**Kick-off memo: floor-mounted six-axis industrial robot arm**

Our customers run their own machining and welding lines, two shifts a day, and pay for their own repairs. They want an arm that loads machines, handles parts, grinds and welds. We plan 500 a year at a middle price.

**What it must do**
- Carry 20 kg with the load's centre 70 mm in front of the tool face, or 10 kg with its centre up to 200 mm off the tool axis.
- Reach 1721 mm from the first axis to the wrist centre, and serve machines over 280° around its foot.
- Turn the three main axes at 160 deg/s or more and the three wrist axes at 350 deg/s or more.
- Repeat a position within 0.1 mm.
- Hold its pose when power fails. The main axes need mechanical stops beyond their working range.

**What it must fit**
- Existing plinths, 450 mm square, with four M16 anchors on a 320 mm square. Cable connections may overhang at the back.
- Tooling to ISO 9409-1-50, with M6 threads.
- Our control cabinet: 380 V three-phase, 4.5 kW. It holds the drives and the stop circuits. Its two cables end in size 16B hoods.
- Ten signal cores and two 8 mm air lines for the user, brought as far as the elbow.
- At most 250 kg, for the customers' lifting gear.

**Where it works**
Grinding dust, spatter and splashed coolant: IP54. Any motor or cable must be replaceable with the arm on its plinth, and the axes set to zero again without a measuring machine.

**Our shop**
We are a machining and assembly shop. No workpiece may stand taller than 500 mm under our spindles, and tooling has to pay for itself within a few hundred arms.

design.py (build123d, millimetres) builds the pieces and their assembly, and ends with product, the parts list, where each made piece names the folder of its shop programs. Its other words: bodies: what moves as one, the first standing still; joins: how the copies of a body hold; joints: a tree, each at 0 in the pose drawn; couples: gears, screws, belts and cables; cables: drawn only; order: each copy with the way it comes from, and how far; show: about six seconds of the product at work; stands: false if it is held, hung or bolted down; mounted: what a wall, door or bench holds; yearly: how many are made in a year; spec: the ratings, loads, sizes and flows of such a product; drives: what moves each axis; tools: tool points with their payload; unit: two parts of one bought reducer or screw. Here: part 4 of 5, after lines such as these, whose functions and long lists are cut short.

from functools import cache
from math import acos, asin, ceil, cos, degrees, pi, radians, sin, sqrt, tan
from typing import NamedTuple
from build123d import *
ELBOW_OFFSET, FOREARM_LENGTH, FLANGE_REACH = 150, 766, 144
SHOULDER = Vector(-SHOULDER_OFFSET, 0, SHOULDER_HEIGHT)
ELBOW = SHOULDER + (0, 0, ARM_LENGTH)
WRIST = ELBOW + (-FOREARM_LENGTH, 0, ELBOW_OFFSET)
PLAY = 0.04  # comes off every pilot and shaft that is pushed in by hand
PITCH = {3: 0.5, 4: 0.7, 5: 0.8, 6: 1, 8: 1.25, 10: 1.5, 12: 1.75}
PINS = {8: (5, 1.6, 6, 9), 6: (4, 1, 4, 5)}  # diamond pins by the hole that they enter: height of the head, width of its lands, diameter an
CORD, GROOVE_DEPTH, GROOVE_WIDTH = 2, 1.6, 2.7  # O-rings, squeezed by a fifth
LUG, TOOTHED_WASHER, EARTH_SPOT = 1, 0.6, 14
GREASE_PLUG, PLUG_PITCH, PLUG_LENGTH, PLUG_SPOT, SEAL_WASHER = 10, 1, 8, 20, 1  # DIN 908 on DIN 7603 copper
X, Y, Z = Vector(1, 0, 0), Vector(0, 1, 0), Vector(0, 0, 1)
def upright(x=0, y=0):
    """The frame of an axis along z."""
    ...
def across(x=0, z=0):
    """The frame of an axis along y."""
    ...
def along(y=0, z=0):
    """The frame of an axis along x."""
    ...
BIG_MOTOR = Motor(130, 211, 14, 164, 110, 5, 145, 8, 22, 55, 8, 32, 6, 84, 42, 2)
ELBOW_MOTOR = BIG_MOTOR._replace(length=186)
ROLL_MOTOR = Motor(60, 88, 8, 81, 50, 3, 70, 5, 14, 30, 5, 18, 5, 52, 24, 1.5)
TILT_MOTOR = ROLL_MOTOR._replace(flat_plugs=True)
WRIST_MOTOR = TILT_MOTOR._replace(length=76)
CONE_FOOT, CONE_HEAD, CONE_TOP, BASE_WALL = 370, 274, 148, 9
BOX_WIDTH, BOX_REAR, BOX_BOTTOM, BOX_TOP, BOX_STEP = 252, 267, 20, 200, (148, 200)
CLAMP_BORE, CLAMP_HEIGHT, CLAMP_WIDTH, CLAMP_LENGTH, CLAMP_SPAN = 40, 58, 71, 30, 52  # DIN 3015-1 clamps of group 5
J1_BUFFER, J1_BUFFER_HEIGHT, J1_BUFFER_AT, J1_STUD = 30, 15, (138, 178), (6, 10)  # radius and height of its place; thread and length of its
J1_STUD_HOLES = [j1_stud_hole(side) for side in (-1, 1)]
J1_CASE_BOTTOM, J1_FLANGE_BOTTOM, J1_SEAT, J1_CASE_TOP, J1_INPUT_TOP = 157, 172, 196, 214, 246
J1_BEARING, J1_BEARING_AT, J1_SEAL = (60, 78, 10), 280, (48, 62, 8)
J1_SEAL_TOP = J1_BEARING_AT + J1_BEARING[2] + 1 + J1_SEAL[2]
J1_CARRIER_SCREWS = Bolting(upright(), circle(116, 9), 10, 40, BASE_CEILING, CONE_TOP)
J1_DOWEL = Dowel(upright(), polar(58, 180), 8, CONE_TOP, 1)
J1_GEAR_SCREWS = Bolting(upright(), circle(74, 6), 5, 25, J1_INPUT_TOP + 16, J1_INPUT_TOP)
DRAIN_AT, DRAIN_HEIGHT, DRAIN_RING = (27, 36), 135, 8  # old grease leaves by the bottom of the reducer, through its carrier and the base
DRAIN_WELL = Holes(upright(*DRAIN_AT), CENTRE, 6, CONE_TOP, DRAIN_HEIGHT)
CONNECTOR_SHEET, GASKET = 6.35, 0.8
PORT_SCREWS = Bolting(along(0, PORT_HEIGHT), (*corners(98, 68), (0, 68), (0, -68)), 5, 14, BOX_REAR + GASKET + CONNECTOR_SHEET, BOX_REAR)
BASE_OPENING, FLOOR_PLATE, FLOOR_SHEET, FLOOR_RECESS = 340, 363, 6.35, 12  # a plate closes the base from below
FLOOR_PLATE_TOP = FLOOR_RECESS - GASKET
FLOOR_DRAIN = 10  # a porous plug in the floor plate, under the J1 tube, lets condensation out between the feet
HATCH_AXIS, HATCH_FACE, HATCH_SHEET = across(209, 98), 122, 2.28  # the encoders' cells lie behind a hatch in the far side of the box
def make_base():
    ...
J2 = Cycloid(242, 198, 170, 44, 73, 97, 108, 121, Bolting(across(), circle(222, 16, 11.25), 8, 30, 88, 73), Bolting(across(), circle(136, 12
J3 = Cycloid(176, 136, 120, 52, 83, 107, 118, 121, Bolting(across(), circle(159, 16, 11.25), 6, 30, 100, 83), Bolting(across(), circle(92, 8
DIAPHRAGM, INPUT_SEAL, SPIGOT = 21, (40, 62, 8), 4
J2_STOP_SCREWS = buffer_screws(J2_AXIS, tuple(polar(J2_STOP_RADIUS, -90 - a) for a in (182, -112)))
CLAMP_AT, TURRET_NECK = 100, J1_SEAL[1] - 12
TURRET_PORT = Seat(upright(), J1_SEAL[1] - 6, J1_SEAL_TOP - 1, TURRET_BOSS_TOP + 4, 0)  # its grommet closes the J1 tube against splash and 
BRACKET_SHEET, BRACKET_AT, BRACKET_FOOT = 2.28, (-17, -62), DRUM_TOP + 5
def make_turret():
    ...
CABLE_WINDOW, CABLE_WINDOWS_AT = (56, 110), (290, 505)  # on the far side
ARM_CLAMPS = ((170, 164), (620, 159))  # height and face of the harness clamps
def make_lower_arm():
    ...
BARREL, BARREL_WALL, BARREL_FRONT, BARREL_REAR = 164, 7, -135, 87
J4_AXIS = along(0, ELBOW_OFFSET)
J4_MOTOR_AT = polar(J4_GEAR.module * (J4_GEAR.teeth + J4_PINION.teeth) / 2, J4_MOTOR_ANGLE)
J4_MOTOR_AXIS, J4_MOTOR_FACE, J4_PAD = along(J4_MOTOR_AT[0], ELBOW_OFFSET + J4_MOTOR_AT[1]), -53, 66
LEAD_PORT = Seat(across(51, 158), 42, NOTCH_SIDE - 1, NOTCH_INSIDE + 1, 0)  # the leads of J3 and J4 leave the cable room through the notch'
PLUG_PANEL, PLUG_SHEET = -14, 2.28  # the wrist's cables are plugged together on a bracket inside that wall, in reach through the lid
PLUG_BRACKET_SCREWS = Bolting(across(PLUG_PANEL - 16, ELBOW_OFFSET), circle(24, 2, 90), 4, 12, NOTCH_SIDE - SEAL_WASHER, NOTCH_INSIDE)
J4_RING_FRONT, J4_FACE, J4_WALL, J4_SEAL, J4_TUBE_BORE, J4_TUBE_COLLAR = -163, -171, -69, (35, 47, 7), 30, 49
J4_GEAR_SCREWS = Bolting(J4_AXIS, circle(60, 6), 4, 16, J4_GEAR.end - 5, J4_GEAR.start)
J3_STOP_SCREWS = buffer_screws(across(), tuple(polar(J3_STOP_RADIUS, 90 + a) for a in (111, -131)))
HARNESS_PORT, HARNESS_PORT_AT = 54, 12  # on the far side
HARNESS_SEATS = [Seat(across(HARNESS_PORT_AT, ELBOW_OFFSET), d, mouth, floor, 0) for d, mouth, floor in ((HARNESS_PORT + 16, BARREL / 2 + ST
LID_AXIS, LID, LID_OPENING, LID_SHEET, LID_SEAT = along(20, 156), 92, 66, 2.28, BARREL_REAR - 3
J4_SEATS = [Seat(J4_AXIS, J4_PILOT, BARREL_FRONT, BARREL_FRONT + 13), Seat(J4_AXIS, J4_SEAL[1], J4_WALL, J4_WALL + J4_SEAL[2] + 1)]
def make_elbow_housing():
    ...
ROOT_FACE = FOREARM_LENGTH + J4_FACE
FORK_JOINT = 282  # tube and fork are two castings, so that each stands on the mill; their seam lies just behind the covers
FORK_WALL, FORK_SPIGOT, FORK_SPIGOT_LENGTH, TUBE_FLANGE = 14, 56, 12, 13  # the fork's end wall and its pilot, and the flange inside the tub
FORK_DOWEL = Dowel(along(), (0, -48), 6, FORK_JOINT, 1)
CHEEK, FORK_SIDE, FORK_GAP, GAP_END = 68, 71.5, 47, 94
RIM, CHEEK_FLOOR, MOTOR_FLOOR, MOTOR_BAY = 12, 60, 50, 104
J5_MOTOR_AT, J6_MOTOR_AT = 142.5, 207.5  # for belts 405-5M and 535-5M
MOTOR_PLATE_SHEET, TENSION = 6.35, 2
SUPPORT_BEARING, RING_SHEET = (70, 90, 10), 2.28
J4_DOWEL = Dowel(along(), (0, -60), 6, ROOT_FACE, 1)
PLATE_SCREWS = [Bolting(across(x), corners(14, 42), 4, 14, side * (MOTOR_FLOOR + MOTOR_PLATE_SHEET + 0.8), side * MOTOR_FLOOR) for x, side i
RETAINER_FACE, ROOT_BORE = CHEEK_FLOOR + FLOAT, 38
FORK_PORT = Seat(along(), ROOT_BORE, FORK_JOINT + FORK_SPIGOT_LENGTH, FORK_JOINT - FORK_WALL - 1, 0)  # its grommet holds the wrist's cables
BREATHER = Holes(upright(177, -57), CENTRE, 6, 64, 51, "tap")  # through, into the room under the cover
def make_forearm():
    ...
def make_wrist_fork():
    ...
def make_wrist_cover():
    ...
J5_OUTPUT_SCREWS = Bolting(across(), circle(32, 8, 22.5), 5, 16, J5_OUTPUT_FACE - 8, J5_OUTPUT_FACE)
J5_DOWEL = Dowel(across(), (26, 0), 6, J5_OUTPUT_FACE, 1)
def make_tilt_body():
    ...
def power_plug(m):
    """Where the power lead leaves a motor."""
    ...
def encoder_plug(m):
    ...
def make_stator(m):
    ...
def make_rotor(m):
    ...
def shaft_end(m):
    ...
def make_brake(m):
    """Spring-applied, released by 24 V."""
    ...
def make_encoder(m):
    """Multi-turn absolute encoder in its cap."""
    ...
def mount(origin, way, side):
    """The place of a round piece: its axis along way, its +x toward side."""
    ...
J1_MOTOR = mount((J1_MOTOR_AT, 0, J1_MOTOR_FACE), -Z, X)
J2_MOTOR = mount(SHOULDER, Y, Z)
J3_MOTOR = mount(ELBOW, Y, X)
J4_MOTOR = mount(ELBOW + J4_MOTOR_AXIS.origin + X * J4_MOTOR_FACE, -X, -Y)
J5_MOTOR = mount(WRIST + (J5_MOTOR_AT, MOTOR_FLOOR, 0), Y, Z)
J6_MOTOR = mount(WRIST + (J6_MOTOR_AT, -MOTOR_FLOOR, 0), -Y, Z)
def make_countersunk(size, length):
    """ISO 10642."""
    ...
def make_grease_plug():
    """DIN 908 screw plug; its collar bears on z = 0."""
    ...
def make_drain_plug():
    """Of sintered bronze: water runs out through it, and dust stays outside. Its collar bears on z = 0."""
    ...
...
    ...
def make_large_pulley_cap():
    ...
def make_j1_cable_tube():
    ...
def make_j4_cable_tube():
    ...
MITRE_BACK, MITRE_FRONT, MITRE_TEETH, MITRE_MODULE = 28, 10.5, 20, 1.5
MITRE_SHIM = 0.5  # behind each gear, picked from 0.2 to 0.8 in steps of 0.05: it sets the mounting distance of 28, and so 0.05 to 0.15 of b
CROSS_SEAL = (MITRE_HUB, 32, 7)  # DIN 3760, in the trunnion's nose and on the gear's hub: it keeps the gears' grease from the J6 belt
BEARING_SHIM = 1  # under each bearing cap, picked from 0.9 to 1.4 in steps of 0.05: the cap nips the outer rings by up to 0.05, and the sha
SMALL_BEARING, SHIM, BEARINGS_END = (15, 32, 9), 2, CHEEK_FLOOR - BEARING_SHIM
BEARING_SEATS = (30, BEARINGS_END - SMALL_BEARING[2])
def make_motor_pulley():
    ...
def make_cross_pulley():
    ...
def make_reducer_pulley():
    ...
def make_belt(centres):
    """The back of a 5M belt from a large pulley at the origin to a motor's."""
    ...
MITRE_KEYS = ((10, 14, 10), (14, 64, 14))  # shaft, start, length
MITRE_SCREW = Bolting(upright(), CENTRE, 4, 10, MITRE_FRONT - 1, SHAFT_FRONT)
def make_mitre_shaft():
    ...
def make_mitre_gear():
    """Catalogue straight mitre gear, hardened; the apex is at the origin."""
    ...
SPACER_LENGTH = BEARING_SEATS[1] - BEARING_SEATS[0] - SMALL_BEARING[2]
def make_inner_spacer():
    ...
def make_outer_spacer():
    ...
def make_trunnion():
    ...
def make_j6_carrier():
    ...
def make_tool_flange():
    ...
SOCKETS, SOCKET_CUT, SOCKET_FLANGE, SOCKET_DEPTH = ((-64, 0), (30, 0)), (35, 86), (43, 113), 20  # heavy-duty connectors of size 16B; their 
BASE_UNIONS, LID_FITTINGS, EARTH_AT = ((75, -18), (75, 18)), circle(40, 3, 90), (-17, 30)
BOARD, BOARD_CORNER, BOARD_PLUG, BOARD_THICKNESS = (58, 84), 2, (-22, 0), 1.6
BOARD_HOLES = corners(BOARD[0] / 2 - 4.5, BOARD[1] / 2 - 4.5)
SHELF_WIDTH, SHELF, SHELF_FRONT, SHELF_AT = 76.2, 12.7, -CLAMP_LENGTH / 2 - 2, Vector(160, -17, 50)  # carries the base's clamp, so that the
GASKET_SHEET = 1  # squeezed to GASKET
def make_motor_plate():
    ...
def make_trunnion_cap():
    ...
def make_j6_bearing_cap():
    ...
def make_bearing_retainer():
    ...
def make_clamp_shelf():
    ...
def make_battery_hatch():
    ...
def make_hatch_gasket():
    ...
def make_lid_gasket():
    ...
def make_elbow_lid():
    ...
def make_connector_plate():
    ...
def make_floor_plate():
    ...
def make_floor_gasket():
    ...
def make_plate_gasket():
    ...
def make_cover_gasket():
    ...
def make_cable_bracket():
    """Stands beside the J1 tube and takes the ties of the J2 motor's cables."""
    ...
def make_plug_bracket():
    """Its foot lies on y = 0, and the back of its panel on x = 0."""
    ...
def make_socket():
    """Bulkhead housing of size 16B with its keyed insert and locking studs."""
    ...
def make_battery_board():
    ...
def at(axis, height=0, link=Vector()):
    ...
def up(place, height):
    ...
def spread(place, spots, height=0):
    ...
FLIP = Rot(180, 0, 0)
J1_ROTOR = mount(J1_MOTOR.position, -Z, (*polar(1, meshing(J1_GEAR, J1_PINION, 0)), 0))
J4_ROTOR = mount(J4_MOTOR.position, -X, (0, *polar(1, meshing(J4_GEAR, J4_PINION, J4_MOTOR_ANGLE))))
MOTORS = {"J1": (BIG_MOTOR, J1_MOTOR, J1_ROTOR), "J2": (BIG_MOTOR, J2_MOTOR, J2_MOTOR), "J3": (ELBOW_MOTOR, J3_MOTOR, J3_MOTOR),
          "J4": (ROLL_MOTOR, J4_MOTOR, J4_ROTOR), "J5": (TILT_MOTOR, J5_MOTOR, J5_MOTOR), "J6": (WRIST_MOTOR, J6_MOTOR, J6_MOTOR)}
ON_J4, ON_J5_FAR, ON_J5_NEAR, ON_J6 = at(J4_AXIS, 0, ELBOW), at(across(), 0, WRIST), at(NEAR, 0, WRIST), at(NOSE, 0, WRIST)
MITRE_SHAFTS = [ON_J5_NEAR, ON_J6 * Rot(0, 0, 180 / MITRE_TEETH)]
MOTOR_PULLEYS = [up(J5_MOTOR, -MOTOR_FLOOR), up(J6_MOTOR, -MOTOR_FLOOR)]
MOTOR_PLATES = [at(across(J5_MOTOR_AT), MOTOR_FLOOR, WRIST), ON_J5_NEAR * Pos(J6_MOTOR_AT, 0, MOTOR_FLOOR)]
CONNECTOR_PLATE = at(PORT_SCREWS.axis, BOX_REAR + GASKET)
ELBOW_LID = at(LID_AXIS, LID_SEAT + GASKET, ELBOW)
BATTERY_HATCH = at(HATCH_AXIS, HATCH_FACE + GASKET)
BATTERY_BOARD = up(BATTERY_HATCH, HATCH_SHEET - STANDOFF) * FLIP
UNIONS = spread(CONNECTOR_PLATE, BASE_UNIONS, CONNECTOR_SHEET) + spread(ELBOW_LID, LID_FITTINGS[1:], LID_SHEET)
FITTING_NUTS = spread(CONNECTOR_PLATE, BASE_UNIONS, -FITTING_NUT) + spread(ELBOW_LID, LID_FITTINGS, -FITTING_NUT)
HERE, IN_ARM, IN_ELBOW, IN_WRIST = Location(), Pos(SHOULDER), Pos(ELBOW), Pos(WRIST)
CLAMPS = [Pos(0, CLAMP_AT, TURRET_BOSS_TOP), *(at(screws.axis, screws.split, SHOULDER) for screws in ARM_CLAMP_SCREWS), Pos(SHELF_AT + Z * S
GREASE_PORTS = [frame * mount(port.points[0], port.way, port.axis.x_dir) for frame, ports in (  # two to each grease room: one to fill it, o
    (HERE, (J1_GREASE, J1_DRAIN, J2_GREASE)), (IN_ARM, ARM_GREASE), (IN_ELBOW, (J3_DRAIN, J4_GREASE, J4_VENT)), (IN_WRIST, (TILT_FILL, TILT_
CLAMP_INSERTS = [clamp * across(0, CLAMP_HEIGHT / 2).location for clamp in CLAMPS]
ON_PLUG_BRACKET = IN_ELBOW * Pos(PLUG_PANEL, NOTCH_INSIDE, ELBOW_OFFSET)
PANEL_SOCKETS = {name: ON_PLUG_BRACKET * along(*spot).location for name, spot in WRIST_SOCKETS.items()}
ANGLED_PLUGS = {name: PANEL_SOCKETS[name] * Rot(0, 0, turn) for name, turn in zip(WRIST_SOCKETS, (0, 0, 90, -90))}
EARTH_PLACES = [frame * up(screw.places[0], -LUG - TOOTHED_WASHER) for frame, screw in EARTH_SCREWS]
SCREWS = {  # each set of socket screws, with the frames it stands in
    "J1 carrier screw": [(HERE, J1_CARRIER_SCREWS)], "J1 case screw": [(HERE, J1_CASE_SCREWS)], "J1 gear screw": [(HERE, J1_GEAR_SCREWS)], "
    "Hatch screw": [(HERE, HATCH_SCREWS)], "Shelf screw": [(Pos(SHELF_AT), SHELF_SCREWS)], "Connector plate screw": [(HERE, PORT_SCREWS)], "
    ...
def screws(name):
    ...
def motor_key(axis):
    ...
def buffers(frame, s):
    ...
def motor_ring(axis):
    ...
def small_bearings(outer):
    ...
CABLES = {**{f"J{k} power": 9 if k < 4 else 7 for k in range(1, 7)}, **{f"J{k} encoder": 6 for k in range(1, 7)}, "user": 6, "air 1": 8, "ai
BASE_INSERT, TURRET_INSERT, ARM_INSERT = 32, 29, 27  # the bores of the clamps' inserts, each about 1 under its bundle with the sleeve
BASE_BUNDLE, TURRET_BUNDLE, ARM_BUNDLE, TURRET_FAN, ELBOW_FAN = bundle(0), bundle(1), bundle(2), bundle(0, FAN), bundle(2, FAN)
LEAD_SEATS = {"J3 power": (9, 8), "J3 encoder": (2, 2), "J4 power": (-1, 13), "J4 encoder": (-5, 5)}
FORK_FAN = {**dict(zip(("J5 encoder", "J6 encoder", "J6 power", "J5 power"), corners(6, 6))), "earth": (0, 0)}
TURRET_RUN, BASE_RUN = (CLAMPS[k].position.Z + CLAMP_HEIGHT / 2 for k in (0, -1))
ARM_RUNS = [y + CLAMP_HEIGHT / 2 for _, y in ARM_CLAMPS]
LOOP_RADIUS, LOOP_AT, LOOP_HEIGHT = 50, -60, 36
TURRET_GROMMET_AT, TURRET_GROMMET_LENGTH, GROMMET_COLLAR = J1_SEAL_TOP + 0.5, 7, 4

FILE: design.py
HARNESS_GROMMET_LENGTH, LEAD_GROMMET_LENGTH = HARNESS_SEATS[1].mouth - HARNESS_SEATS[1].floor, LEAD_PORT.floor - LEAD_PORT.mouth
TRUNK = [(body, seats, Vector(place), Vector(way).normalized()) for body, seats, run in (  # the middle of the bundle: places and directions
    ("base", BASE_BUNDLE, (((SHELF_AT.X + 18, SHELF_AT.Y, BASE_RUN), -X), ((SHELF_AT.X - 18, SHELF_AT.Y, BASE_RUN), -X), ((40, -66, 62), (-1, -0.6, -0.4)), ((LOOP_AT, -2 * LOOP_RADIUS, LOOP_HEIGHT), -X),
                           ((LOOP_AT - LOOP_RADIUS, -LOOP_RADIUS, LOOP_HEIGHT), Y), ((LOOP_AT, 0, LOOP_HEIGHT), X), ((0, 0, 100), Z), ((0, 0, 140), Z))),
    ("turret", TURRET_FAN, (((0, 0, TURRET_GROMMET_AT), Z), ((0, 0, TURRET_GROMMET_AT + TURRET_GROMMET_LENGTH), Z))),
    ("turret", TURRET_BUNDLE, (((0, 39, TURRET_RUN + 13), Y), ((0, CLAMP_AT - 17, TURRET_RUN), Y), ((0, CLAMP_AT + 20, TURRET_RUN), Y))),
    ("turret", ARM_BUNDLE, (((-75, 212, 358), (-1, 0.15, 0.35)), (SHOULDER + (16, 215, -22), (-0.4, 0, 1)))),
    ("lower arm", ARM_BUNDLE, [(SHOULDER + (0, y, z), way) for y, z, way in (
        (ARM_RUNS[0], ARM_CLAMPS[0][0] - 18, Z), (ARM_RUNS[0], ARM_CLAMPS[0][0] + 18, Z), (152, CABLE_WINDOWS_AT[0], (0, -0.9, 1)), (112, 398, Z), (151, CABLE_WINDOWS_AT[1], (0, 0.9, 1)),
        (ARM_RUNS[1], ARM_CLAMPS[1][0] - 18, Z), (ARM_RUNS[1], ARM_CLAMPS[1][0] + 18, Z))]),
    ("elbow", ARM_BUNDLE, ((ELBOW + (0, 205, 15), Z), (ELBOW + (0, 200, 95), Z), (ELBOW + (HARNESS_PORT_AT, 140, ELBOW_OFFSET), -Y))),
    ("elbow", ELBOW_FAN, [(ELBOW + (HARNESS_PORT_AT, y, ELBOW_OFFSET), -Y) for y in (HARNESS_SEATS[1].mouth + GROMMET_COLLAR, HARNESS_SEATS[1].floor)]),
) for place, way in run]
TURRET_ENTRY, TURRET_CLAMP, ARM_CLAMP, ELBOW_ENTRY = 8, 11, 15, 25  # which of these places lies at the start of each grommet and clamp


def trunk_frames():
    side, last, frames = -Y, TRUNK[0][3], []
    for _, _, place, way in TRUNK:
        if last.get_angle(way) > 0.01:
            side = side.rotate(Axis((0, 0, 0), last.cross(way)), last.get_angle(way))
        frames.append(Plane(place, side.cross(way), way))
        last = way
    return frames


TRUNK_FRAMES = trunk_frames()
TURRET_GROMMET, HARNESS_GROMMET = TRUNK_FRAMES[TURRET_ENTRY].location, up(TRUNK_FRAMES[ELBOW_ENTRY].location, GROMMET_COLLAR)
LEAD_GROMMET, FORK_GROMMET = mount(ELBOW + LEAD_PORT.axis.origin + Y * LEAD_PORT.floor, -Y, X), at(along(), FORK_JOINT, WRIST)


def lay(name):
    """A cable's places along the trunk, as far as it has a seat in the bundle."""
    return [[body, frame.from_local_coords((*seats[name], 0)), way] for (body, seats, _, way), frame in zip(TRUNK, TRUNK_FRAMES) if name in seats]


def onto(frame, body, *points):
    """Places and directions given in a piece's frame."""
    plane = Plane(frame)
    return [[body, plane.from_local_coords(p), (plane.from_local_coords(way) - plane.origin).normalized()] for p, way in points]


def from_plate(u, v, depth):
    return onto(CONNECTOR_PLATE, "base", ((u, v, -depth), -Z))


def branches():
    """For each cable its way on from the trunk to its plug."""
    big, mid, j4 = power_plug(BIG_MOTOR), power_plug(ELBOW_MOTOR), power_plug(ROLL_MOTOR)
    cap = {axis: encoder_plug(m) for axis, (m, _, _) in MOTORS.items()}
    top, gap = ELBOW_OFFSET + J4_MOTOR_AT[1], 171
    port = lambda name: onto(LEAD_GROMMET, "elbow", *(((*LEAD_SEATS[name], z), Z) for z in (-1, LEAD_GROMMET_LENGTH + 1)))
    outlet = lambda name: onto(ANGLED_PLUGS[name], "elbow", (M12_OUTLET, -X))
    return {
        "J2 power": onto(HERE, "turret", ((-12, -22, 385), (-0.2, -0.3, 1)), ((-85, -105, 520), (-0.7, -0.4, 0.7))) + onto(J2_MOTOR, "turret", ((big.X - 10, 16, big.Z), -Y)),
        "J2 encoder": onto(HERE, "turret", ((2, -24, 385), (0, -0.3, 1)), ((-80, -170, 490), (-0.5, -0.7, 0.3))) + onto(J2_MOTOR, "turret", ((cap["J2"].X - 7, 13.5, cap["J2"].Z), -Y)),
        "J1 power": onto(HERE, "turret", ((62, 160, 326), X), ((175, 110, 325), (0.6, -1, 0)), ((214, 35, 338), (0, -1, 0.6)), ((214, 0, 395), Z)) + onto(J1_MOTOR, "turret", ((big.X - 10, 0, big.Z + 16), -Z)),
        "J1 encoder": onto(HERE, "turret", ((60, 152, 342), X), ((165, 95, 345), (0.6, -1, 0.1)), ((190, 48, 400), Z), ((186, 46, 505), Z)) + onto(J1_MOTOR, "turret", ((cap["J1"].X - 7, -13.5, cap["J1"].Z), Y)),
        "J3 power": port("J3 power") + onto(IN_ELBOW, "elbow", ((92, -76, 150), (0.6, -0.5, -0.7)), ((mid.X - 10, mid.Z, 60), -Z), ((mid.X - 10, mid.Z, 16), -Z)),
        "J3 encoder": port("J3 encoder") + onto(IN_ELBOW, "elbow", ((74, -78, 158), (0.4, -1, -0.3)), ((80, -160, 82), (-0.1, -1, -0.9)), ((cap["J3"].X - 5, cap["J3"].Z, 13.5), -Z)),
        **{name: onto(IN_ELBOW, "elbow", (over, (0.7, -1, 0))) + port(name) + onto(IN_ELBOW, "elbow", ((x, -90, gap), -Y), ((x, -114, gap - 24), -Z), ((x, -114, top + 9), -Z))
           for name, over, x in (("J4 power", (28, 26, 173), J4_MOTOR_FACE - j4.Z), ("J4 encoder", (32, 26, 163), J4_MOTOR_FACE - cap["J4"].Z))},
        **{name: outlet(name) for name in ("J5 power", "J6 power")},
        **{name: onto(ANGLED_PLUGS[name], "elbow", (M12_OUTLET + (20, 20 * side, 0), Y * -side)) + outlet(name) for name, side in (("J5 encoder", -1), ("J6 encoder", 1))},
        **{name: onto(ELBOW_LID, "elbow", ((*spot, LID_SHEET - FITTING_LENGTH), Z)) for name, spot in zip(("user", "air 1", "air 2"), LID_FITTINGS)},
    }


def through_forearm(name):
    """From the mouth of the J4 tube to the inside of the fork, with a sag for the twist."""
    y, z = FORK_FAN[name]
    return (onto(ON_J4, "elbow", ((-z, y, J4_MOTOR_FACE - 12), -Z))
            + onto(IN_WRIST, "forearm", ((ROOT_FACE - 24, -z, y), -X), ((440, (y - z) * 0.7, (y + z) * 0.7 - 24), -X), ((FORK_PORT.mouth + 1, y, z), -X), ((FORK_JOINT - 1, y, z), -X)))


def wrist_cables():
    """From the sockets in the elbow to the motors of J5 and J6."""
    over_motors = {"J5 power": (((240, 18, 30), (-1, 0.3, 0.9)), ((182, 24, 46), -X)), "J5 encoder": (((242, 6, 36), (-1, 0.1, 0.7)), ((192, 14, 46), -X)),
                   "J6 power": (((246, -20, 20), (-1, -0.5, 1.3)),), "J6 encoder": (((244, -22, 31), (-1, -0.5, 0.8)),)}
    cables = []
    for name, way in over_motors.items():
        m, place, _ = MOTORS[name[:2]]
        end = power_plug(m) if "power" in name else encoder_plug(m)
        cables.append({"name": f"{name} in the forearm", "d": CABLES[name], "finish": "black rubber", "through": onto(PANEL_SOCKETS[name], "elbow", ((0, 0, -M12_TAIL), -Z)) + through_forearm(name)
                       + onto(IN_WRIST, "forearm", *way) + onto(place, "forearm", ((end.X + 2, end.Y, 20 - m.length), -Z), (end, -Z))})
    return cables


def bonding_wires():
    """From lug to lug, across each joint in the bundle."""
    core = lay("earth")
    ways = [
        onto(CONNECTOR_PLATE, "base", ((SOCKETS[0][0] + 8, 38, CONNECTOR_SHEET - SOCKET_DEPTH), -Z), ((-40, 36, -40), X)),
        onto(HERE, "base", ((190, 20, 140), -X), ((110, 30, 96), -Z), ((66, 24, 52), -X), ((30, 16, 84), Z)),  # slack, so that the plate can be drawn out
        core[:TURRET_ENTRY + 2] + onto(HERE, "turret", ((10, 32, 326), (0.6, 1, 0))),
        onto(HERE, "turret", ((12, 66, 320), (-0.6, 0.5, 0.2))) + core[TURRET_CLAMP:ARM_CLAMP + 2] + onto(IN_ARM, "lower arm", ((24, 196, 214), X), ((46, 182, 180), -Z), ((30, 174, 92), (-0.3, -0.3, -1))),
        onto(IN_ARM, "lower arm", ((-30, 174, 92), (-0.3, 0.3, 1)), ((-44, 182, 170), Z), ((-16, 180, 240), (0.4, -0.3, 1))) + core[ARM_CLAMP + 2:ELBOW_ENTRY] + onto(IN_ELBOW, "elbow", ((-38, 112, ELBOW_OFFSET - 4), (-1, -0.4, 0))),
        onto(IN_ELBOW, "elbow", ((-40, 122, ELBOW_OFFSET + 6), X)) + core[ELBOW_ENTRY:] + onto(IN_ELBOW, "elbow", ((-32, 22, ELBOW_OFFSET), (-0.4, -1, 0))) + through_forearm("earth")
        + onto(IN_WRIST, "forearm", ((250, -16, -30), (-1, -0.2, -0.8)), ((200, -22, -40), -X), ((172, -50, -34), -Y), ((164, -62, -40), (-1, 0, -0.75))),
    ]
    lugs = list(zip(EARTH_PLACES, ("base", "base", "turret", "lower arm", "elbow", "forearm")))
    starts = [[], *(onto(*lugs[k], ((-6, 0, LUG + TOOTHED_WASHER), Z)) for k in (0, 0, 2, 3, 4))]  # the wires to base and turret both start on the connector plate
    return [{"name": f"earth {k + 1}", "d": CABLES["earth"], "finish": "green plastic", "through": start + way + onto(*lug, ((6, 0, LUG + TOOTHED_WASHER), -Z))} for k, (start, way, lug) in enumerate(zip(starts, ways, lugs))]


def harness():
    power, signal = ([name for name in sorted(CABLES, key=lambda name: -BASE_BUNDLE[name][0]) if word in name] for word in ("power", "encoder"))
    starts = {**{name: (SOCKETS[0][0], 13 * k - 36, SOCKET_DEPTH - CONNECTOR_SHEET) for k, name in enumerate(power)},
              **{name: (SOCKETS[1][0] - 6, 10 * k - 34, SOCKET_DEPTH - CONNECTOR_SHEET) for k, name in enumerate([*signal, "user"])},
              **{name: (*spot, FITTING_LENGTH - CONNECTOR_SHEET) for name, spot in zip(("air 1", "air 2"), BASE_UNIONS)}}
    cables = [{"name": name, "d": CABLES[name], "finish": "blue plastic" if "air" in name else "black rubber", "through": from_plate(*starts[name]) + lay(name) + end} for name, end in branches().items()]
    back = CONNECTOR_SHEET - SOCKET_DEPTH
    cables.append({"name": "battery lead", "d": 4, "finish": "grey plastic", "through": onto(BATTERY_BOARD, "base", ((*BOARD_PLUG, BOARD_THICKNESS + 6), Z))
                   + onto(HERE, "base", ((170, 70, 62), (-1, -0.2, -0.5)), ((112, 58, 84), Z), ((170, 48, 118), X))  # slack, so that the hatch comes off with the cells still connected
                   + onto(CONNECTOR_PLATE, "base", ((SOCKETS[1][0] + 7, 13, back), Z))})
    return cables + wrist_cables() + bonding_wires()


if __name__ == "__main__":
    assembly = Compound(children=[
        HERE * make_base(),  # Base-1
        HERE * make_j1_cable_tube(),  # J1 cable tube-1
        at(PORT_SCREWS.axis, BOX_REAR + (GASKET - GASKET_SHEET) / 2) * make_plate_gasket(),  # Plate gasket-1
        CONNECTOR_PLATE * make_connector_plate(),  # Connector plate-1
        CONNECTOR_PLATE * Pos(*SOCKETS[0], CONNECTOR_SHEET) * make_socket(),  # Power connector-1
        CONNECTOR_PLATE * Pos(*SOCKETS[1], CONNECTOR_SHEET) * make_socket(),  # Signal connector-1
        up(HERE, FLOOR_RECESS - (GASKET + GASKET_SHEET) / 2) * make_floor_gasket(),  # Floor gasket-1
        up(HERE, FLOOR_PLATE_TOP - FLOOR_SHEET) * make_floor_plate(),  # Floor plate-1
        up(HERE, FLOOR_PLATE_TOP - FLOOR_SHEET) * make_drain_plug(),  # Drain plug-1
        *[p * make_ring(5.3, 10, TOOTHED_WASHER) for p in EARTH_PLACES],  # Toothed washer
        *[up(p, TOOTHED_WASHER) * make_ring(5.3, 10, LUG) for p in EARTH_PLACES],  # Earth lug
        at(HATCH_AXIS, HATCH_FACE + (GASKET - GASKET_SHEET) / 2) * make_hatch_gasket(),  # Hatch gasket-1
        BATTERY_HATCH * make_battery_hatch(),  # Battery hatch-1
        *[p * FLIP * make_standoff() for p in spread(BATTERY_HATCH, BOARD_HOLES, HATCH_SHEET)],  # Stand-off
        BATTERY_BOARD * make_battery_board(),  # Battery board-1
        *[p * make_fitting(6) for p in UNIONS],  # Air union
        ELBOW_LID * Pos(*LID_FITTINGS[0], LID_SHEET) * make_fitting(0),  # User socket-1
        *[p * make_fitting_nut() for p in FITTING_NUTS],  # Fitting nut
        *[hole.axis.location * make_j1_buffer() for hole in J1_STUD_HOLES],  # J1 buffer
        *[*buffers(HERE, J2_STOP_SCREWS), *buffers(IN_ELBOW, J3_STOP_SCREWS)],  # Buffer
        *[p * make_clamp() for p in CLAMPS],  # Harness clamp
        CLAMP_INSERTS[0] * make_clamp_insert(TURRET_INSERT),  # Turret clamp insert-1
        *[p * make_clamp_insert(ARM_INSERT) for p in CLAMP_INSERTS[1:3]],  # Arm clamp insert
        CLAMP_INSERTS[3] * make_clamp_insert(BASE_INSERT),  # Base clamp insert-1
        Pos(SHELF_AT) * make_clamp_shelf(),  # Clamp shelf-1
        *[p * make_ring(GREASE_PLUG + 0.2, 14, SEAL_WASHER) for p in GREASE_PORTS],  # Plug washer
        *[up(p, SEAL_WASHER) * make_grease_plug() for p in GREASE_PORTS],  # Grease plug
        *[p * make_dowel(J1_DOWEL.d) for p in (J1_DOWEL.place, IN_ARM * J2.dowel.place, IN_ELBOW * J3.dowel.place)],  # Dowel
        HERE * make_j1_carrier(),  # J1 reducer carrier-1
        HERE * make_j1_case(),  # J1 reducer case-1
        HERE * make_j1_input(),  # J1 reducer input-1
        in_groove(upright(), CONE_TOP, 1) * make_o_ring(J1_RINGS[0]),  # J1 carrier O-ring-1
        in_groove(DRAIN_WELL.axis, CONE_TOP, 1) * make_o_ring(DRAIN_RING),  # Drain O-ring-1
        in_groove(upright(), J1_SEAT, -1) * make_o_ring(J1_RINGS[1]),  # J1 case O-ring-1
        HERE * make_j1_gear(),  # J1 gear-1
        up(HERE, J1_BEARING_AT) * make_bearing_ring(J1_BEARING, False),  # J1 bearing inner ring-1
        up(HERE, J1_BEARING_AT) * make_bearing_ring(J1_BEARING, True),  # J1 bearing outer ring-1
        up(HERE, J1_SEAL_TOP) * FLIP * make_seal(J1_SEAL),  # J1 seal-1
        HERE * make_turret(),  # Turret-1
        Pos(*BRACKET_AT, BRACKET_FOOT) * make_cable_bracket(),  # Cable bracket-1
        TURRET_GROMMET * make_grommet(TURRET_FAN, TURRET_PORT.d, TURRET_GROMMET_LENGTH),  # Turret grommet-1
        motor_ring("J1"),  # J1 motor O-ring-1
        motor_ring("J4"),  # J4 motor O-ring-1
        J1_MOTOR * make_stator(BIG_MOTOR),  # J1 motor stator-1
        J1_ROTOR * make_rotor(BIG_MOTOR),  # J1 motor rotor-1
        J1_MOTOR * make_brake(BIG_MOTOR),  # J1 motor brake-1
        J1_MOTOR * make_encoder(BIG_MOTOR),  # J1 motor encoder-1
        J2_MOTOR * make_stator(BIG_MOTOR),  # J2 motor stator-1
        J2_MOTOR * make_rotor(BIG_MOTOR),  # J2 motor rotor-1
        J2_MOTOR * make_brake(BIG_MOTOR),  # J2 motor brake-1
        J2_MOTOR * make_encoder(BIG_MOTOR),  # J2 motor encoder-1
        J3_MOTOR * make_stator(ELBOW_MOTOR),  # J3 motor stator-1
        J3_MOTOR * make_rotor(ELBOW_MOTOR),  # J3 motor rotor-1
        J3_MOTOR * make_brake(ELBOW_MOTOR),  # J3 motor brake-1
        J3_MOTOR * make_encoder(ELBOW_MOTOR),  # J3 motor encoder-1
        J4_MOTOR * make_stator(ROLL_MOTOR),  # J4 motor stator-1
        J4_ROTOR * make_rotor(ROLL_MOTOR),  # J4 motor rotor-1
        J4_MOTOR * make_brake(ROLL_MOTOR),  # J4 motor brake-1
        J4_MOTOR * make_encoder(ROLL_MOTOR),  # J4 motor encoder-1
        J5_MOTOR * make_stator(TILT_MOTOR),  # J5 motor stator-1
        J5_MOTOR * make_rotor(TILT_MOTOR),  # J5 motor rotor-1
        J5_MOTOR * make_brake(TILT_MOTOR),  # J5 motor brake-1
        J5_MOTOR * make_encoder(TILT_MOTOR),  # J5 motor encoder-1
        J6_MOTOR * make_stator(WRIST_MOTOR),  # J6 motor stator-1
        J6_MOTOR * make_rotor(WRIST_MOTOR),  # J6 motor rotor-1
        J6_MOTOR * make_brake(WRIST_MOTOR),  # J6 motor brake-1
        J6_MOTOR * make_encoder(WRIST_MOTOR),  # J6 motor encoder-1
        *[motor_key(axis) for axis in ("J1", "J2", "J3")],  # Large motor key
        *[motor_key(axis) for axis in ("J4", "J5", "J6")],  # Small motor key
        J1_ROTOR * make_j1_pinion(),  # J1 pinion-1
        up(J1_ROTOR, J1_PINION_TEETH.end) * make_j1_washer(),  # J1 pinion washer-1
        up(J1_ROTOR, J1_PINION_TEETH.end + 5) * make_countersunk(6, 20),  # J1 pinion screw-1
        IN_ARM * make_cycloid_case(J2),  # J2 reducer case-1
        IN_ARM * make_cycloid_carrier(J2),  # J2 reducer carrier-1
        J2_MOTOR * make_cycloid_input(),  # J2 reducer input-1
        IN_ARM * in_groove(across(), J2.seat, 1) * make_o_ring(J2.pilot + 2),  # J2 case O-ring-1
        *[p * in_groove(across(), r.face, -1) * make_o_ring(CARRIER_RING) for p, r in ((IN_ARM, J2), (IN_ELBOW, J3))],  # Carrier O-ring
        *[up(p, 10) * make_seal(INPUT_SEAL) for p in (J2_MOTOR, J3_MOTOR)],  # Input seal
        *[up(p, INPUT_FLOOR) * make_ring(6.2, 10, SEAL_WASHER) for p in (J2_MOTOR, J3_MOTOR)],  # Input washer
        IN_ARM * make_lower_arm(),  # Lower arm-1
        IN_ELBOW * make_cycloid_case(J3),  # J3 reducer case-1
        IN_ELBOW * make_cycloid_carrier(J3),  # J3 reducer carrier-1
        J3_MOTOR * make_cycloid_input(),  # J3 reducer input-1
        IN_ELBOW * in_groove(across(), J3.seat, 1) * make_o_ring(J3.pilot + 2),  # J3 case O-ring-1
        IN_ELBOW * make_elbow_housing(),  # Elbow housing-1
        ELBOW_LID * make_elbow_lid(),  # Elbow lid-1
        at(LID_AXIS, LID_SEAT + (GASKET - GASKET_SHEET) / 2, ELBOW) * make_lid_gasket(),  # Lid gasket-1
        LEAD_GROMMET * make_grommet(LEAD_SEATS, LEAD_PORT.d, LEAD_GROMMET_LENGTH),  # Lead grommet-1
        HARNESS_GROMMET * make_grommet(ELBOW_FAN, HARNESS_PORT, HARNESS_GROMMET_LENGTH, GROMMET_COLLAR),  # Harness grommet-1
        ON_PLUG_BRACKET * make_plug_bracket(),  # Plug bracket-1
        *[IN_ELBOW * up(p, -SEAL_WASHER) * make_ring(4.5, 7, SEAL_WASHER) for p in PLUG_BRACKET_SCREWS.places],  # Plug bracket seal
        *[p * make_panel_socket() for name, p in PANEL_SOCKETS.items() if "power" in name],  # Wrist power socket
        *[p * make_panel_socket() for name, p in PANEL_SOCKETS.items() if "encoder" in name],  # Wrist encoder socket
        *[up(p, PLUG_SHEET) * make_panel_nut() for p in PANEL_SOCKETS.values()],  # Socket nut
        *[p * make_angled_plug() for name, p in ANGLED_PLUGS.items() if "power" in name],  # Wrist power plug
        *[p * make_angled_plug() for name, p in ANGLED_PLUGS.items() if "encoder" in name],  # Wrist encoder plug
        J4_ROTOR * make_j4_pinion(),  # J4 pinion-1
        up(J4_ROTOR, J4_PINION_TEETH.end) * make_j4_washer(),  # J4 pinion washer-1
        up(J4_ROTOR, J4_PINION_TEETH.end + CAP) * make_countersunk(5, 20),  # J4 pinion screw-1
        ON_J4 * make_j4_gear(),  # J4 gear-1
        IN_ELBOW * make_j4_case(),  # J4 reducer case-1
        IN_ELBOW * make_j4_output(),  # J4 reducer output-1
        IN_ELBOW * make_j4_input(),  # J4 reducer input-1
        IN_ELBOW * in_groove(J4_AXIS, BARREL_FRONT, -1) * make_o_ring(J4_CASE_RING),  # J4 case O-ring-1
        up(ON_J4, J4_SEATS[1].floor) * FLIP * make_seal(J4_SEAL),  # J4 seal-1
        IN_ELBOW * in_groove(J4_AXIS, J4_COLLAR_SEAT, 1) * make_o_ring(J4_TUBE_RING),  # J4 tube O-ring-1
        FORK_GROMMET * make_grommet(FORK_FAN, FORK_PORT.d, FORK_SPIGOT_LENGTH),  # Forearm grommet-1
        ON_J4 * make_j4_cable_tube(),  # J4 cable tube-1
        IN_WRIST * J4_DOWEL.place * make_dowel(J4_DOWEL.d),  # Forearm dowel-1
        *[p * make_dowel(J5_DOWEL.d) for p in (IN_WRIST * J5_DOWEL.place, ON_J6 * J6_DOWEL.place, IN_WRIST * FORK_DOWEL.place)],  # Wrist dowel
        IN_WRIST * make_forearm(),  # Forearm-1
        IN_WRIST * make_wrist_fork(),  # Wrist fork-1
        Pos(WRIST + BREATHER.points[0]) * make_breather(),  # Breather-1
        *[up(p, FORK_SIDE + (GASKET - GASKET_SHEET) / 2) * make_cover_gasket() for p in (ON_J5_NEAR, ON_J5_FAR)],  # Cover gasket
        *[IN_WRIST * Rot(a, 0, 0) * Pos(0, FORK_SIDE + GASKET, 0) * make_wrist_cover() for a in (180, 0)],  # Wrist cover
        *[p * make_motor_plate() for p in MOTOR_PLATES],  # Motor plate
        *[p * make_ring(4.3, 9, 0.8) for plate in MOTOR_PLATES for p in spread(plate, PLATE_SCREWS[0].spots, MOTOR_PLATE_SHEET)],  # Motor plate washer
        *[p * make_motor_pulley() for p in MOTOR_PULLEYS],  # Motor pulley

        MITRE_SHAFTS[0] * make_cross_pulley(),  # Cross pulley-1
        ON_J5_FAR * make_reducer_pulley(),  # Reducer pulley-1
        *[up(p, PULLEY_END) * make_small_pulley_cap() for p in MOTOR_PULLEYS],  # Small pulley cap
        *[up(p, PULLEY_END) * make_large_pulley_cap() for p in (ON_J5_FAR, MITRE_SHAFTS[0])],  # Large pulley cap
        *[up(p, PULLEY_END + CAP) * make_countersunk(5, 16) for p in (*MOTOR_PULLEYS, MITRE_SHAFTS[0], ON_J5_FAR)],  # Pulley screw
        ON_J5_FAR * make_belt(J5_MOTOR_AT),  # J5 belt-1
        ON_J5_NEAR * make_belt(J6_MOTOR_AT),  # J6 belt-1
        ON_J5_FAR * make_j5_case(),  # J5 reducer case-1
        ON_J5_FAR * make_j5_output(),  # J5 reducer output-1
        ON_J5_FAR * make_j5_input(),  # J5 reducer input-1
        up(ON_J5_FAR, J5_SHOULDER + 0.5) * make_key(14, 10),  # J5 input key-1
        IN_WRIST * make_tilt_body(),  # Tilt body-1
        ON_J5_NEAR * make_trunnion(),  # Trunnion-1
        up(ON_J5_NEAR, MITRE_BACK) * FLIP * make_seal(CROSS_SEAL),  # Cross shaft seal-1
        up(ON_J5_NEAR, CHEEK_FLOOR) * make_trunnion_cap(),  # Trunnion cap-1
        up(ON_J5_NEAR, RETAINER_FACE) * make_bearing_retainer(),  # Bearing retainer-1
        up(ON_J5_NEAR, CHEEK_FLOOR - SUPPORT_BEARING[2]) * make_bearing_ring(SUPPORT_BEARING, False),  # Support bearing inner ring-1
        up(ON_J5_NEAR, CHEEK_FLOOR - SUPPORT_BEARING[2]) * make_bearing_ring(SUPPORT_BEARING, True),  # Support bearing outer ring-1
        *[p * make_mitre_shaft() for p in MITRE_SHAFTS],  # Mitre shaft
        *[p * make_mitre_gear() for p in MITRE_SHAFTS],  # Mitre gear
        *[up(p, MITRE_BACK) * make_ring(10.1, 16, MITRE_SHIM) for p in MITRE_SHAFTS],  # Mitre shim
        *[up(p, MITRE_KEYS[0][1]) * make_key(10, MITRE_KEYS[0][2]) for p in MITRE_SHAFTS],  # Mitre key
        *[up(p, MITRE_KEYS[1][1]) * make_key(14, MITRE_KEYS[1][2]) for p in MITRE_SHAFTS],  # Shaft key
        *[up(p, MITRE_SCREW.head) * make_ring(4.3, 12, 1) for p in MITRE_SHAFTS],  # Mitre washer
        *[up(p, BEARINGS_END) * make_ring(15.1, 21, SHIM) for p in MITRE_SHAFTS],  # Shim
        *[up(p, BEARINGS_END) * make_ring(22.1, 31.9, BEARING_SHIM) for p in MITRE_SHAFTS],  # Bearing shim
        *small_bearings(False),  # Shaft bearing inner ring
        *small_bearings(True),  # Shaft bearing outer ring
        *[up(p, BEARING_SEATS[1] - SPACER_LENGTH) * make_inner_spacer() for p in MITRE_SHAFTS],  # Inner spacer
        *[up(p, BEARING_SEATS[1] - SPACER_LENGTH) * make_outer_spacer() for p in MITRE_SHAFTS],  # Outer spacer
        ON_J6 * make_j6_carrier(),  # J6 carrier-1
        up(ON_J6, CHEEK_FLOOR) * make_j6_bearing_cap(),  # J6 bearing cap-1
        ON_J6 * make_j6_case(),  # J6 reducer case-1
        ON_J6 * make_j6_output(),  # J6 reducer output-1
        MITRE_SHAFTS[1] * make_j6_input(),  # J6 reducer input-1
        ON_J6 * make_tool_flange(),  # Tool flange-1
        *screws("J1 carrier screw"),  # J1 carrier screw
        *screws("J1 case screw"),  # J1 case screw
        *screws("J1 gear screw"),  # J1 gear screw
        *screws("J1 motor screw"),  # J1 motor screw
        *screws("Hatch screw"),  # Hatch screw
        *screws("Shelf screw"),  # Shelf screw
        *screws("Connector plate screw"),  # Connector plate screw
        *screws("Connector screw"),  # Connector screw
        *screws("Earth screw"),  # Earth screw
        *screws("Floor plate screw"),  # Floor plate screw
        *screws("Base clamp screw"),  # Base clamp screw
        *screws("Board screw"),  # Board screw
        *screws("Bracket screw"),  # Bracket screw
        *screws("Turret clamp screw"),  # Turret clamp screw
        *screws("J2 buffer screw"),  # J2 buffer screw
        *screws("J2 motor screw"),  # J2 motor screw
        *screws("J2 case screw"),  # J2 case screw
        *screws("J2 input screw"),  # J2 input screw
        *screws("J2 arm screw"),  # J2 arm screw
        *screws("Arm clamp screw"),  # Arm clamp screw
        *screws("J3 arm screw"),  # J3 arm screw
        *screws("J3 case screw"),  # J3 case screw
        *screws("J3 input screw"),  # J3 input screw
        *screws("J3 motor screw"),  # J3 motor screw
        *screws("J3 buffer screw"),  # J3 buffer screw
        *screws("J4 case screw"),  # J4 case screw
        *screws("J4 gear screw"),  # J4 gear screw
        *screws("J4 motor screw"),  # J4 motor screw
        *screws("Lid screw"),  # Lid screw
        *screws("Plug bracket screw"),  # Plug bracket screw
        *screws("Forearm screw"),  # Forearm screw
        *screws("Fork screw"),  # Fork screw
        *screws("Cover screw"),  # Cover screw
        *screws("Motor plate screw"),  # Motor plate screw
        *screws("Wrist motor screw"),  # Wrist motor screw
        *screws("J5 case screw"),  # J5 case screw
        *screws("Retainer screw"),  # Retainer screw
        *screws("J5 output screw"),  # J5 output screw
        *screws("Trunnion screw"),  # Trunnion screw
        *screws("Carrier screw"),  # Carrier screw
        *screws("Bearing cap screw"),  # Bearing cap screw
        *screws("J6 case screw"),  # J6 case screw
        *screws("J6 input screw"),  # J6 input screw
        *screws("Mitre screw"),  # Mitre screw
        *screws("Flange screw"),  # Flange screw
    ])


# ---------------------------------------------------------------- product
def each(name, numbers=None):
    """The copies of a piece: all of a set of screws, a number of them, or those listed."""
    numbers = numbers or sum(len(s.spots) for _, s in SCREWS[name])
    return [f"{name}-{k}" for k in (range(1, numbers + 1) if isinstance(numbers, int) else numbers)]


def copies(*names):
    """A name without a number is the piece's only copy, or its whole set of screws."""
    return [copy for name in names for copy in (name if isinstance(name, list) else each(name) if name in SCREWS else [name if name[-1].isdigit() and "-" in name[-3:] else f"{name}-1"])]


def put(way, travel, *names):
    return {"put": [c.replace("-1", "") if c[0] == "@" else c for c in copies(*names)], "from": way, "travel": travel}


def group(name, first, *steps):
    return {"group": name, "steps": [{"put": copies(*first)}, *steps]}


def motor(axis):
    return [f"{axis} motor {part}" for part in ("stator", "rotor", "brake", "encoder")]


def motor_case(axis):
    return [name for name in motor(axis) if "rotor" not in name]


def side_of(place):
    return Plane(place).x_dir


def made(name, material, finish, **more):
    return {name: {"folder": name.lower().replace(" ", "_"), "material": material, "finish": finish, **more}}


def unit(bought, finish, parts):
    """The parts of one bought unit, each with its grams and its tapped holes."""
    return {name: {"bought": bought, "finish": finish if isinstance(finish, str) else finish[k], "material": "steel", "grams": grams, **({"threads": [t for h in holes for t in h.threads]} if holes else {})}
            for k, (name, grams, *holes) in enumerate(parts)}


def servo(axis, rating, grams):
    return unit(f"AC servo motor {rating} with shaft seal, 24 V brake, absolute encoder and thermal protector", ("black paint", "steel", "steel", "black paint"),
                [(name, round(grams * share), *([shaft_end(MOTORS[axis][0])] * ("rotor" in name))) for name, share in zip(motor(axis), (0.6, 0.23, 0.12, 0.05))])


def rubber(bought, compound="NBR"):
    return {"bought": bought, "material": f"rubber {compound}", "finish": "black rubber"}


def diamond_pin(d):
    head, _, shank, length = PINS[d]
    return {"bought": f"diamond locating pin, hardened and ground, head {d - PLAY:g}x{head}, press shank {shank}x{length}", "material": "steel", "finish": "steel"}


def earth_parts(k):
    return [f"{name}-{k}" for name in ("Toothed washer", "Earth lug", "Earth screw")]


def earth(k):
    return [put(Plane(EARTH_PLACES[k - 1]).z_dir, 20, name) for name in earth_parts(k)]


def plug_parts(*numbers):
    return each("Plug washer", numbers) + each("Grease plug", numbers)


def grease_plug(k, travel=20):
    return [put(Plane(GREASE_PORTS[k - 1]).z_dir, travel, name) for name in plug_parts(k)]


def thread(male, d, pitch, start, end):
    return [{"male": male, "d": d, "pitch": pitch, "from": [0, 0, start], "to": [0, 0, end]}]


def hinge(name, on, moves, place, axis, limits=None):
    return {"name": name, "type": "hinge", "on": on, "moves": moves, "at": place, "axis": axis, **({"range": limits} if limits else {})}


def bearing_cartridge(k):
    """Shaft k with its bearings, spacers, shims and keys, built on the bench."""
    way, side = Plane(MITRE_SHAFTS[k - 1]).z_dir, side_of(MITRE_SHAFTS[k - 1])
    rings = lambda n: (f"Shaft bearing inner ring-{n}", f"Shaft bearing outer ring-{n}")
    return group(f"shaft {k}", [f"Mitre shaft-{k}"], put(way, 60, *rings(2 * k - 1)), put(way, 50, f"Inner spacer-{k}"), put(way, 50, f"Outer spacer-{k}"), put(way, 40, *rings(2 * k)),
                 put(way, 30, f"Shim-{k}"), put(-way, 25, f"Mitre shim-{k}"), put(side, 10, f"Shaft key-{k}", f"Mitre key-{k}"))


def mitre_gear(k):
    way = -Plane(MITRE_SHAFTS[k - 1]).z_dir
    return put(way, 25, f"Mitre gear-{k}"), put(way, 10, f"Mitre washer-{k}"), put(way, 15, f"Mitre screw-{k}")


def clamp(k, insert):
    return group(f"clamp {k}", [f"Harness clamp-{k}"], put(Plane(CLAMP_INSERTS[k - 1]).z_dir, 40, insert))


def through_lid(copy, middle, first):
    """What goes into the elbow's cable room: a first move, then over to the middle of the lid's opening and out."""
    aside = ELBOW + LID_AXIS.origin - middle
    return {"put": [copy], "path": [*first, (0, aside.Y, aside.Z), X * 130]}


def wrist_motor(axis, k, way):
    return group(f"{axis} drive", motor(axis), put(Z, 10, f"Small motor key-{k + 1}"), put(way, 40, f"Motor plate-{k}"), put(-way, 120, each("Wrist motor screw", range(4 * k - 3, 4 * k + 1))),
                 put(way, 35, f"Motor pulley-{k}"))


YELLOW, AMBER, IRON, ALLOY, GEAR_STEEL = "#ffc41e paint", "#d89a20 plastic", "ductile iron", "aluminium A356", "case-hardening steel 16MnCr5"
BAR, STEEL, SHEET, THICK_SHEET, LIGHT_SHEET = "aluminium 6061-T6", "steel C45", "steel DC01", "mild steel S235", "aluminium 5052-H32"
SMALL_SERVO = "60 frame 0.4 kW 1.27 Nm 380 V, to 6500 rpm,"
M12_CODES = (("power", "M-coded, 5 pins and earth, 630 V 8 A"), ("encoder", "A-coded, 8 pins, shielded, 30 V 2 A"))
PAYLOAD, LOAD_CENTRE = 20, 214  # kg, and its farthest place from the J5 axis

product = {
    "name": "Turin six-axis industrial robot arm",
    "yearly": 500,
    "pieces": {
        **made("Base", IRON, YELLOW), **made("Turret", IRON, YELLOW), **made("Lower arm", IRON, YELLOW), **made("Elbow housing", ALLOY, YELLOW), **made("Forearm", ALLOY, YELLOW),
        **made("Wrist fork", ALLOY, YELLOW), **made("Wrist cover", ALLOY, YELLOW), **made("Tilt body", ALLOY, YELLOW), **made("J6 carrier", BAR, YELLOW), **made("Tool flange", STEEL, "nickel"), **made("Trunnion", STEEL, "blackened steel"),
        **made("J1 gear", GEAR_STEEL, "steel"), **made("J1 pinion", GEAR_STEEL, "steel"), **made("J4 gear", GEAR_STEEL, "steel"), **made("J4 pinion", GEAR_STEEL, "steel"),
        **made("J1 pinion washer", STEEL, "blackened steel"), **made("J4 pinion washer", STEEL, "blackened steel"), **made("J1 cable tube", STEEL, "blackened steel"), **made("J4 cable tube", STEEL, "blackened steel"),
        **made("Mitre shaft", "alloy steel 42CrMo4", "steel"), **made("Inner spacer", STEEL, "steel"), **made("Outer spacer", STEEL, "steel"),
        **made("Motor pulley", BAR, "aluminium"), **made("Cross pulley", BAR, "aluminium"), **made("Reducer pulley", BAR, "aluminium"), **made("Small pulley cap", BAR, "aluminium"), **made("Large pulley cap", BAR, "aluminium"),
        **made("Motor plate", THICK_SHEET, "zinc steel"), **made("Trunnion cap", SHEET, "zinc steel"), **made("J6 bearing cap", SHEET, "zinc steel"), **made("Bearing retainer", SHEET, "zinc steel"),
        **made("Connector plate", THICK_SHEET, "zinc steel"), **made("Floor plate", LIGHT_SHEET, "aluminium"), **made("Elbow lid", SHEET, YELLOW), **made("Cable bracket", SHEET, YELLOW), **made("Clamp shelf", BAR, "aluminium"),
        **made("Plug bracket", SHEET, "zinc steel"), **made("Battery hatch", SHEET, YELLOW), **made("Hatch gasket", "rubber NBR", "black rubber"), **made("Lid gasket", "rubber NBR", "black rubber"),
        **made("Plate gasket", "rubber NBR", "black rubber"), **made("Floor gasket", "rubber NBR", "black rubber"), **made("Cover gasket", "rubber NBR", "#e0a818 rubber"), **made("Battery board", "FR4", "green"),
        **servo("J1", "130 frame 1.3 kW 8.3 Nm 380 V, to 4500 rpm,", 9000), **servo("J2", "130 frame 1.8 kW 11.5 Nm 380 V, to 4500 rpm,", 10300), **servo("J3", "130 frame 0.85 kW 5.4 Nm 380 V, to 4500 rpm,", 7400),
        **servo("J4", SMALL_SERVO, 1700), **servo("J5", SMALL_SERVO, 1700), **servo("J6", "60 frame 0.2 kW 0.64 Nm 380 V, to 7000 rpm,", 1200),
        **unit("hollow cycloidal reducer 29:1, flange 220, on a crossed-roller main bearing for 4400 Nm", "blackened steel",
               [("J1 reducer case", 5600), ("J1 reducer carrier", 9200, J1_CARRIER_SCREWS.tapped), ("J1 reducer input", 900, J1_GEAR_SCREWS.tapped)]),
        **unit("cycloidal reducer size 110 121:1", (YELLOW, "blackened steel", "steel"), [("J2 reducer case", 6800), ("J2 reducer carrier", 10000, J2.arm_screws.tapped), ("J2 reducer input", 600)]),
        **unit("cycloidal reducer size 42 121:1", (YELLOW, "blackened steel", "steel"), [("J3 reducer case", 2600), ("J3 reducer carrier", 4200, J3.arm_screws.tapped), ("J3 reducer input", 600)]),
        **unit("hollow strain wave reducer size 32 30:1 with crossed-roller bearing", (YELLOW, "blackened steel", "steel"),
               [("J4 reducer case", 1500), ("J4 reducer output", 1400, J4_OUTPUT_SCREWS.tapped), ("J4 reducer input", 500, J4_GEAR_SCREWS.tapped)]),
        **unit("high-torque strain wave reducer size 25 50:1 with input shaft and crossed-roller bearing", "steel",
               [("J5 reducer case", 950), ("J5 reducer output", 560, J5_OUTPUT_SCREWS.on(upright()).tapped), ("J5 reducer input", 120, BELT_SHAFT_END)]),
        **unit("strain wave reducer size 20 50:1 with crossed-roller bearing", "chrome", [("J6 reducer case", 520), ("J6 reducer output", 350, FLANGE_SCREWS.tapped), ("J6 reducer input", 110)]),
        **unit("ball bearing 6812-2RS 60x78x10", "steel", [("J1 bearing inner ring", 40), ("J1 bearing outer ring", 65)]),
        **unit("ball bearing 6814-2RS 70x90x10", "steel", [("Support bearing inner ring", 50), ("Support bearing outer ring", 85)]),
        **unit("ball bearing 6002-2RS 15x32x9", "steel", [("Shaft bearing inner ring", 10), ("Shaft bearing outer ring", 20)]),
        **unit("mitre gear module 1.5, 20 teeth, hardened, hub ground", "steel", [("Mitre gear", 45)]),
        **{name: rubber(f"split multi-cable grommet for a port of {port.d}, {len(seats)} cables") for name, port, seats in (
            ("Turret grommet", TURRET_PORT, TURRET_FAN), ("Harness grommet", HARNESS_SEATS[1], ELBOW_FAN), ("Lead grommet", LEAD_PORT, LEAD_SEATS), ("Forearm grommet", FORK_PORT, FORK_FAN))},
        **{f"{name} clamp insert": rubber(f"slit elastomer insert for a DIN 3015 clamp of {CLAMP_BORE}, bore {d}") for name, d in (("Base", BASE_INSERT), ("Turret", TURRET_INSERT), ("Arm", ARM_INSERT))},
        **{f"Wrist {name} socket": {"bought": f"panel socket M12 {code}, moulded onto its cable", "material": "brass", "finish": "nickel", "grams": 20, "threads": thread(True, M12, M12_PITCH, 0, M12_LENGTH)} for name, code in M12_CODES},
        **{f"Wrist {name} plug": {"bought": f"angled plug M12 {code}, moulded onto its cable", "material": "PA6", "finish": "black plastic", "grams": 20, "threads": thread(False, M12, M12_PITCH, 7, M12_LENGTH)} for name, code in M12_CODES},
        "Socket nut": {"bought": "lock nut M12x1", "material": "brass", "finish": "nickel", "threads": thread(False, M12, M12_PITCH, 0, M12_NUT)},
        "Drain plug": {"bought": "sintered bronze vent and drain plug M10x1 with collar", "material": "bronze", "finish": "brass", "threads": thread(True, FLOOR_DRAIN, PLUG_PITCH, 0, 6)},
        "J5 belt": rubber("toothed belt 405-5M-8"), "J6 belt": rubber("toothed belt 535-5M-8"),
        **{f"{axis} motor O-ring": rubber(f"ORING {MOTORS[axis][0].pilot}x{MOTORS[axis][0].cord}") for axis in ("J1", "J4")},
        "J1 seal": rubber("shaft seal DIN 3760 48x62x8 NBR"), "Input seal": rubber("shaft seal DIN 3760 40x62x8 FKM", "FKM"), "J4 seal": rubber("shaft seal DIN 3760 35x47x7 NBR"),
        "Cross shaft seal": rubber("shaft seal DIN 3760 22x32x7 FKM", "FKM"),
        **{name: rubber(f"ORING {d}x{CORD}") for name, d in (("J1 carrier O-ring", J1_RINGS[0]), ("J1 case O-ring", J1_RINGS[1]), ("J2 case O-ring", J2.pilot + 2), ("J3 case O-ring", J3.pilot + 2),
                                                            ("J4 case O-ring", J4_CASE_RING), ("J4 tube O-ring", J4_TUBE_RING), ("Carrier O-ring", CARRIER_RING), ("Drain O-ring", DRAIN_RING))},
        "Buffer": {"bought": "polyurethane buffer 28x24 on a steel bush for M6", "material": "TPU", "finish": AMBER, "grams": 18},
        "J1 buffer": {"bought": "polyurethane stop buffer 30x15 with stud M6x10", "material": "TPU", "finish": AMBER, "grams": 22, "threads": thread(True, J1_STUD[0], PITCH[J1_STUD[0]], 0, -J1_STUD[1])},
        "Harness clamp": {"bought": "tube clamp DIN 3015 40 mm", "material": "PP", "finish": "black plastic", "grams": 60},  # two halves that close round the laid harness
        "Power connector": {"bought": "heavy-duty connector 16B with flange gasket, 40 pins and earth, 500 V 16 A", "material": "aluminium", "finish": "dark grey paint", "grams": 260},
        "Signal connector": {"bought": "heavy-duty connector 16B with flange gasket, 72 pins, 250 V 10 A", "material": "aluminium", "finish": "dark grey paint", "grams": 260},
        "Air union": {"bought": "bulkhead push-in union 8 mm M16x1.5", "material": "brass", "finish": "nickel", "grams": 30, "threads": thread(True, FITTING, 1.5, 0, -FITTING_LENGTH)},
        "User socket": {"bought": "round socket M16, 12 pins, 60 V 3 A", "material": "brass", "finish": "nickel", "grams": 25, "threads": thread(True, FITTING, 1.5, 0, -FITTING_LENGTH)},
        "Fitting nut": {"bought": "lock nut M16x1.5", "material": "brass", "finish": "nickel", "threads": thread(False, FITTING, 1.5, 0, FITTING_NUT)},
        "Breather": {"bought": "breather plug M6", "material": "brass", "finish": "brass", "threads": thread(True, 6, 1, 0, -6)},
        "Earth lug": {"bought": "ring terminal M5 for 2.5 mm2", "material": "copper", "finish": "tin"},  # the wire that goes on has a lug of its own under the same screw
        "Plug washer": {"bought": "sealing washer DIN 7603 A 10x14x1", "material": "copper", "finish": "copper"}, "Input washer": {"bought": "sealing washer DIN 7603 A 6x10x1", "material": "copper", "finish": "copper"},
        "Stand-off": {"bought": f"blind self-clinching stand-off M3x{STANDOFF}, knurled", "material": "steel", "finish": "zinc steel", "threads": thread(False, 3, PITCH[3], STANDOFF, STANDOFF - STANDOFF_THREAD)},
        "Grease plug": {"bought": "screw plug DIN 908 M10x1", "material": "steel", "finish": "blackened steel", "threads": thread(True, GREASE_PLUG, PLUG_PITCH, 0, -PLUG_LENGTH)},
        "Dowel": diamond_pin(J1_DOWEL.d), "Forearm dowel": diamond_pin(J4_DOWEL.d), "Wrist dowel": diamond_pin(J5_DOWEL.d), "Motor plate washer": {"bought": "ISO7089 M4"},
        **{name: {"bought": bought, "material": "steel", "finish": "steel"} for name, bought in (
            ("Large motor key", "key DIN 6885 A 6x6x32"), ("Small motor key", "key DIN 6885 A 5x5x18"), ("Shaft key", "key DIN 6885 A 5x5x14"), ("J5 input key", "key DIN 6885 A 5x5x10"),
            ("Mitre key", "key DIN 6885 A 3x3x10"), ("Mitre washer", "washer ISO 7093 4.3x12x1"), ("Shim", "shim ring DIN 988 15x21x2"), ("Mitre shim", "shim ring DIN 988 10x16x0.5"),
            ("Bearing shim", "shim ring DIN 988 22x32x1"), ("Plug bracket seal", "bonded sealing washer 4.5x7x1"), ("Toothed washer", "toothed lock washer DIN 6798 A 5.3"))},
        "J1 pinion screw": {"bought": "ISO10642 M6x20"}, "J4 pinion screw": {"bought": "ISO10642 M5x20"}, "Pulley screw": {"bought": "ISO10642 M5x16"},
        **{name: {"bought": f"ISO4762 M{sets[0][1].size}x{sets[0][1].length}", "finish": "zinc steel" if name in ("Cover screw", "Earth screw") else "blackened steel"} for name, sets in SCREWS.items()},
    },
    "bodies": {
        "base": copies("Base"),
        "turret": copies("Turret", "J1 reducer case", "J1 case O-ring", "J1 case screw", "J1 bearing outer ring", "J1 seal", *motor_case("J1"), "J1 motor screw", *motor_case("J2"), "J2 motor screw",
                         "J2 reducer case", "J2 case O-ring", "J2 case screw", "Input seal-1", "Cable bracket", "Bracket screw", "Harness clamp-1", "Turret clamp screw",
                         each("Buffer", 2), "J2 buffer screw", plug_parts(1, 3), earth_parts(3), "J1 motor O-ring", "Turret grommet", "Turret clamp insert"),
        "lower arm": copies("Lower arm", "J2 reducer carrier", "J3 reducer carrier", each("Carrier O-ring", 2), "J2 arm screw", "J3 arm screw", each("Dowel", (2, 3)), plug_parts(4, 5), earth_parts(4),
                            each("Harness clamp", (2, 3)), each("Arm clamp insert", 2), "Arm clamp screw"),
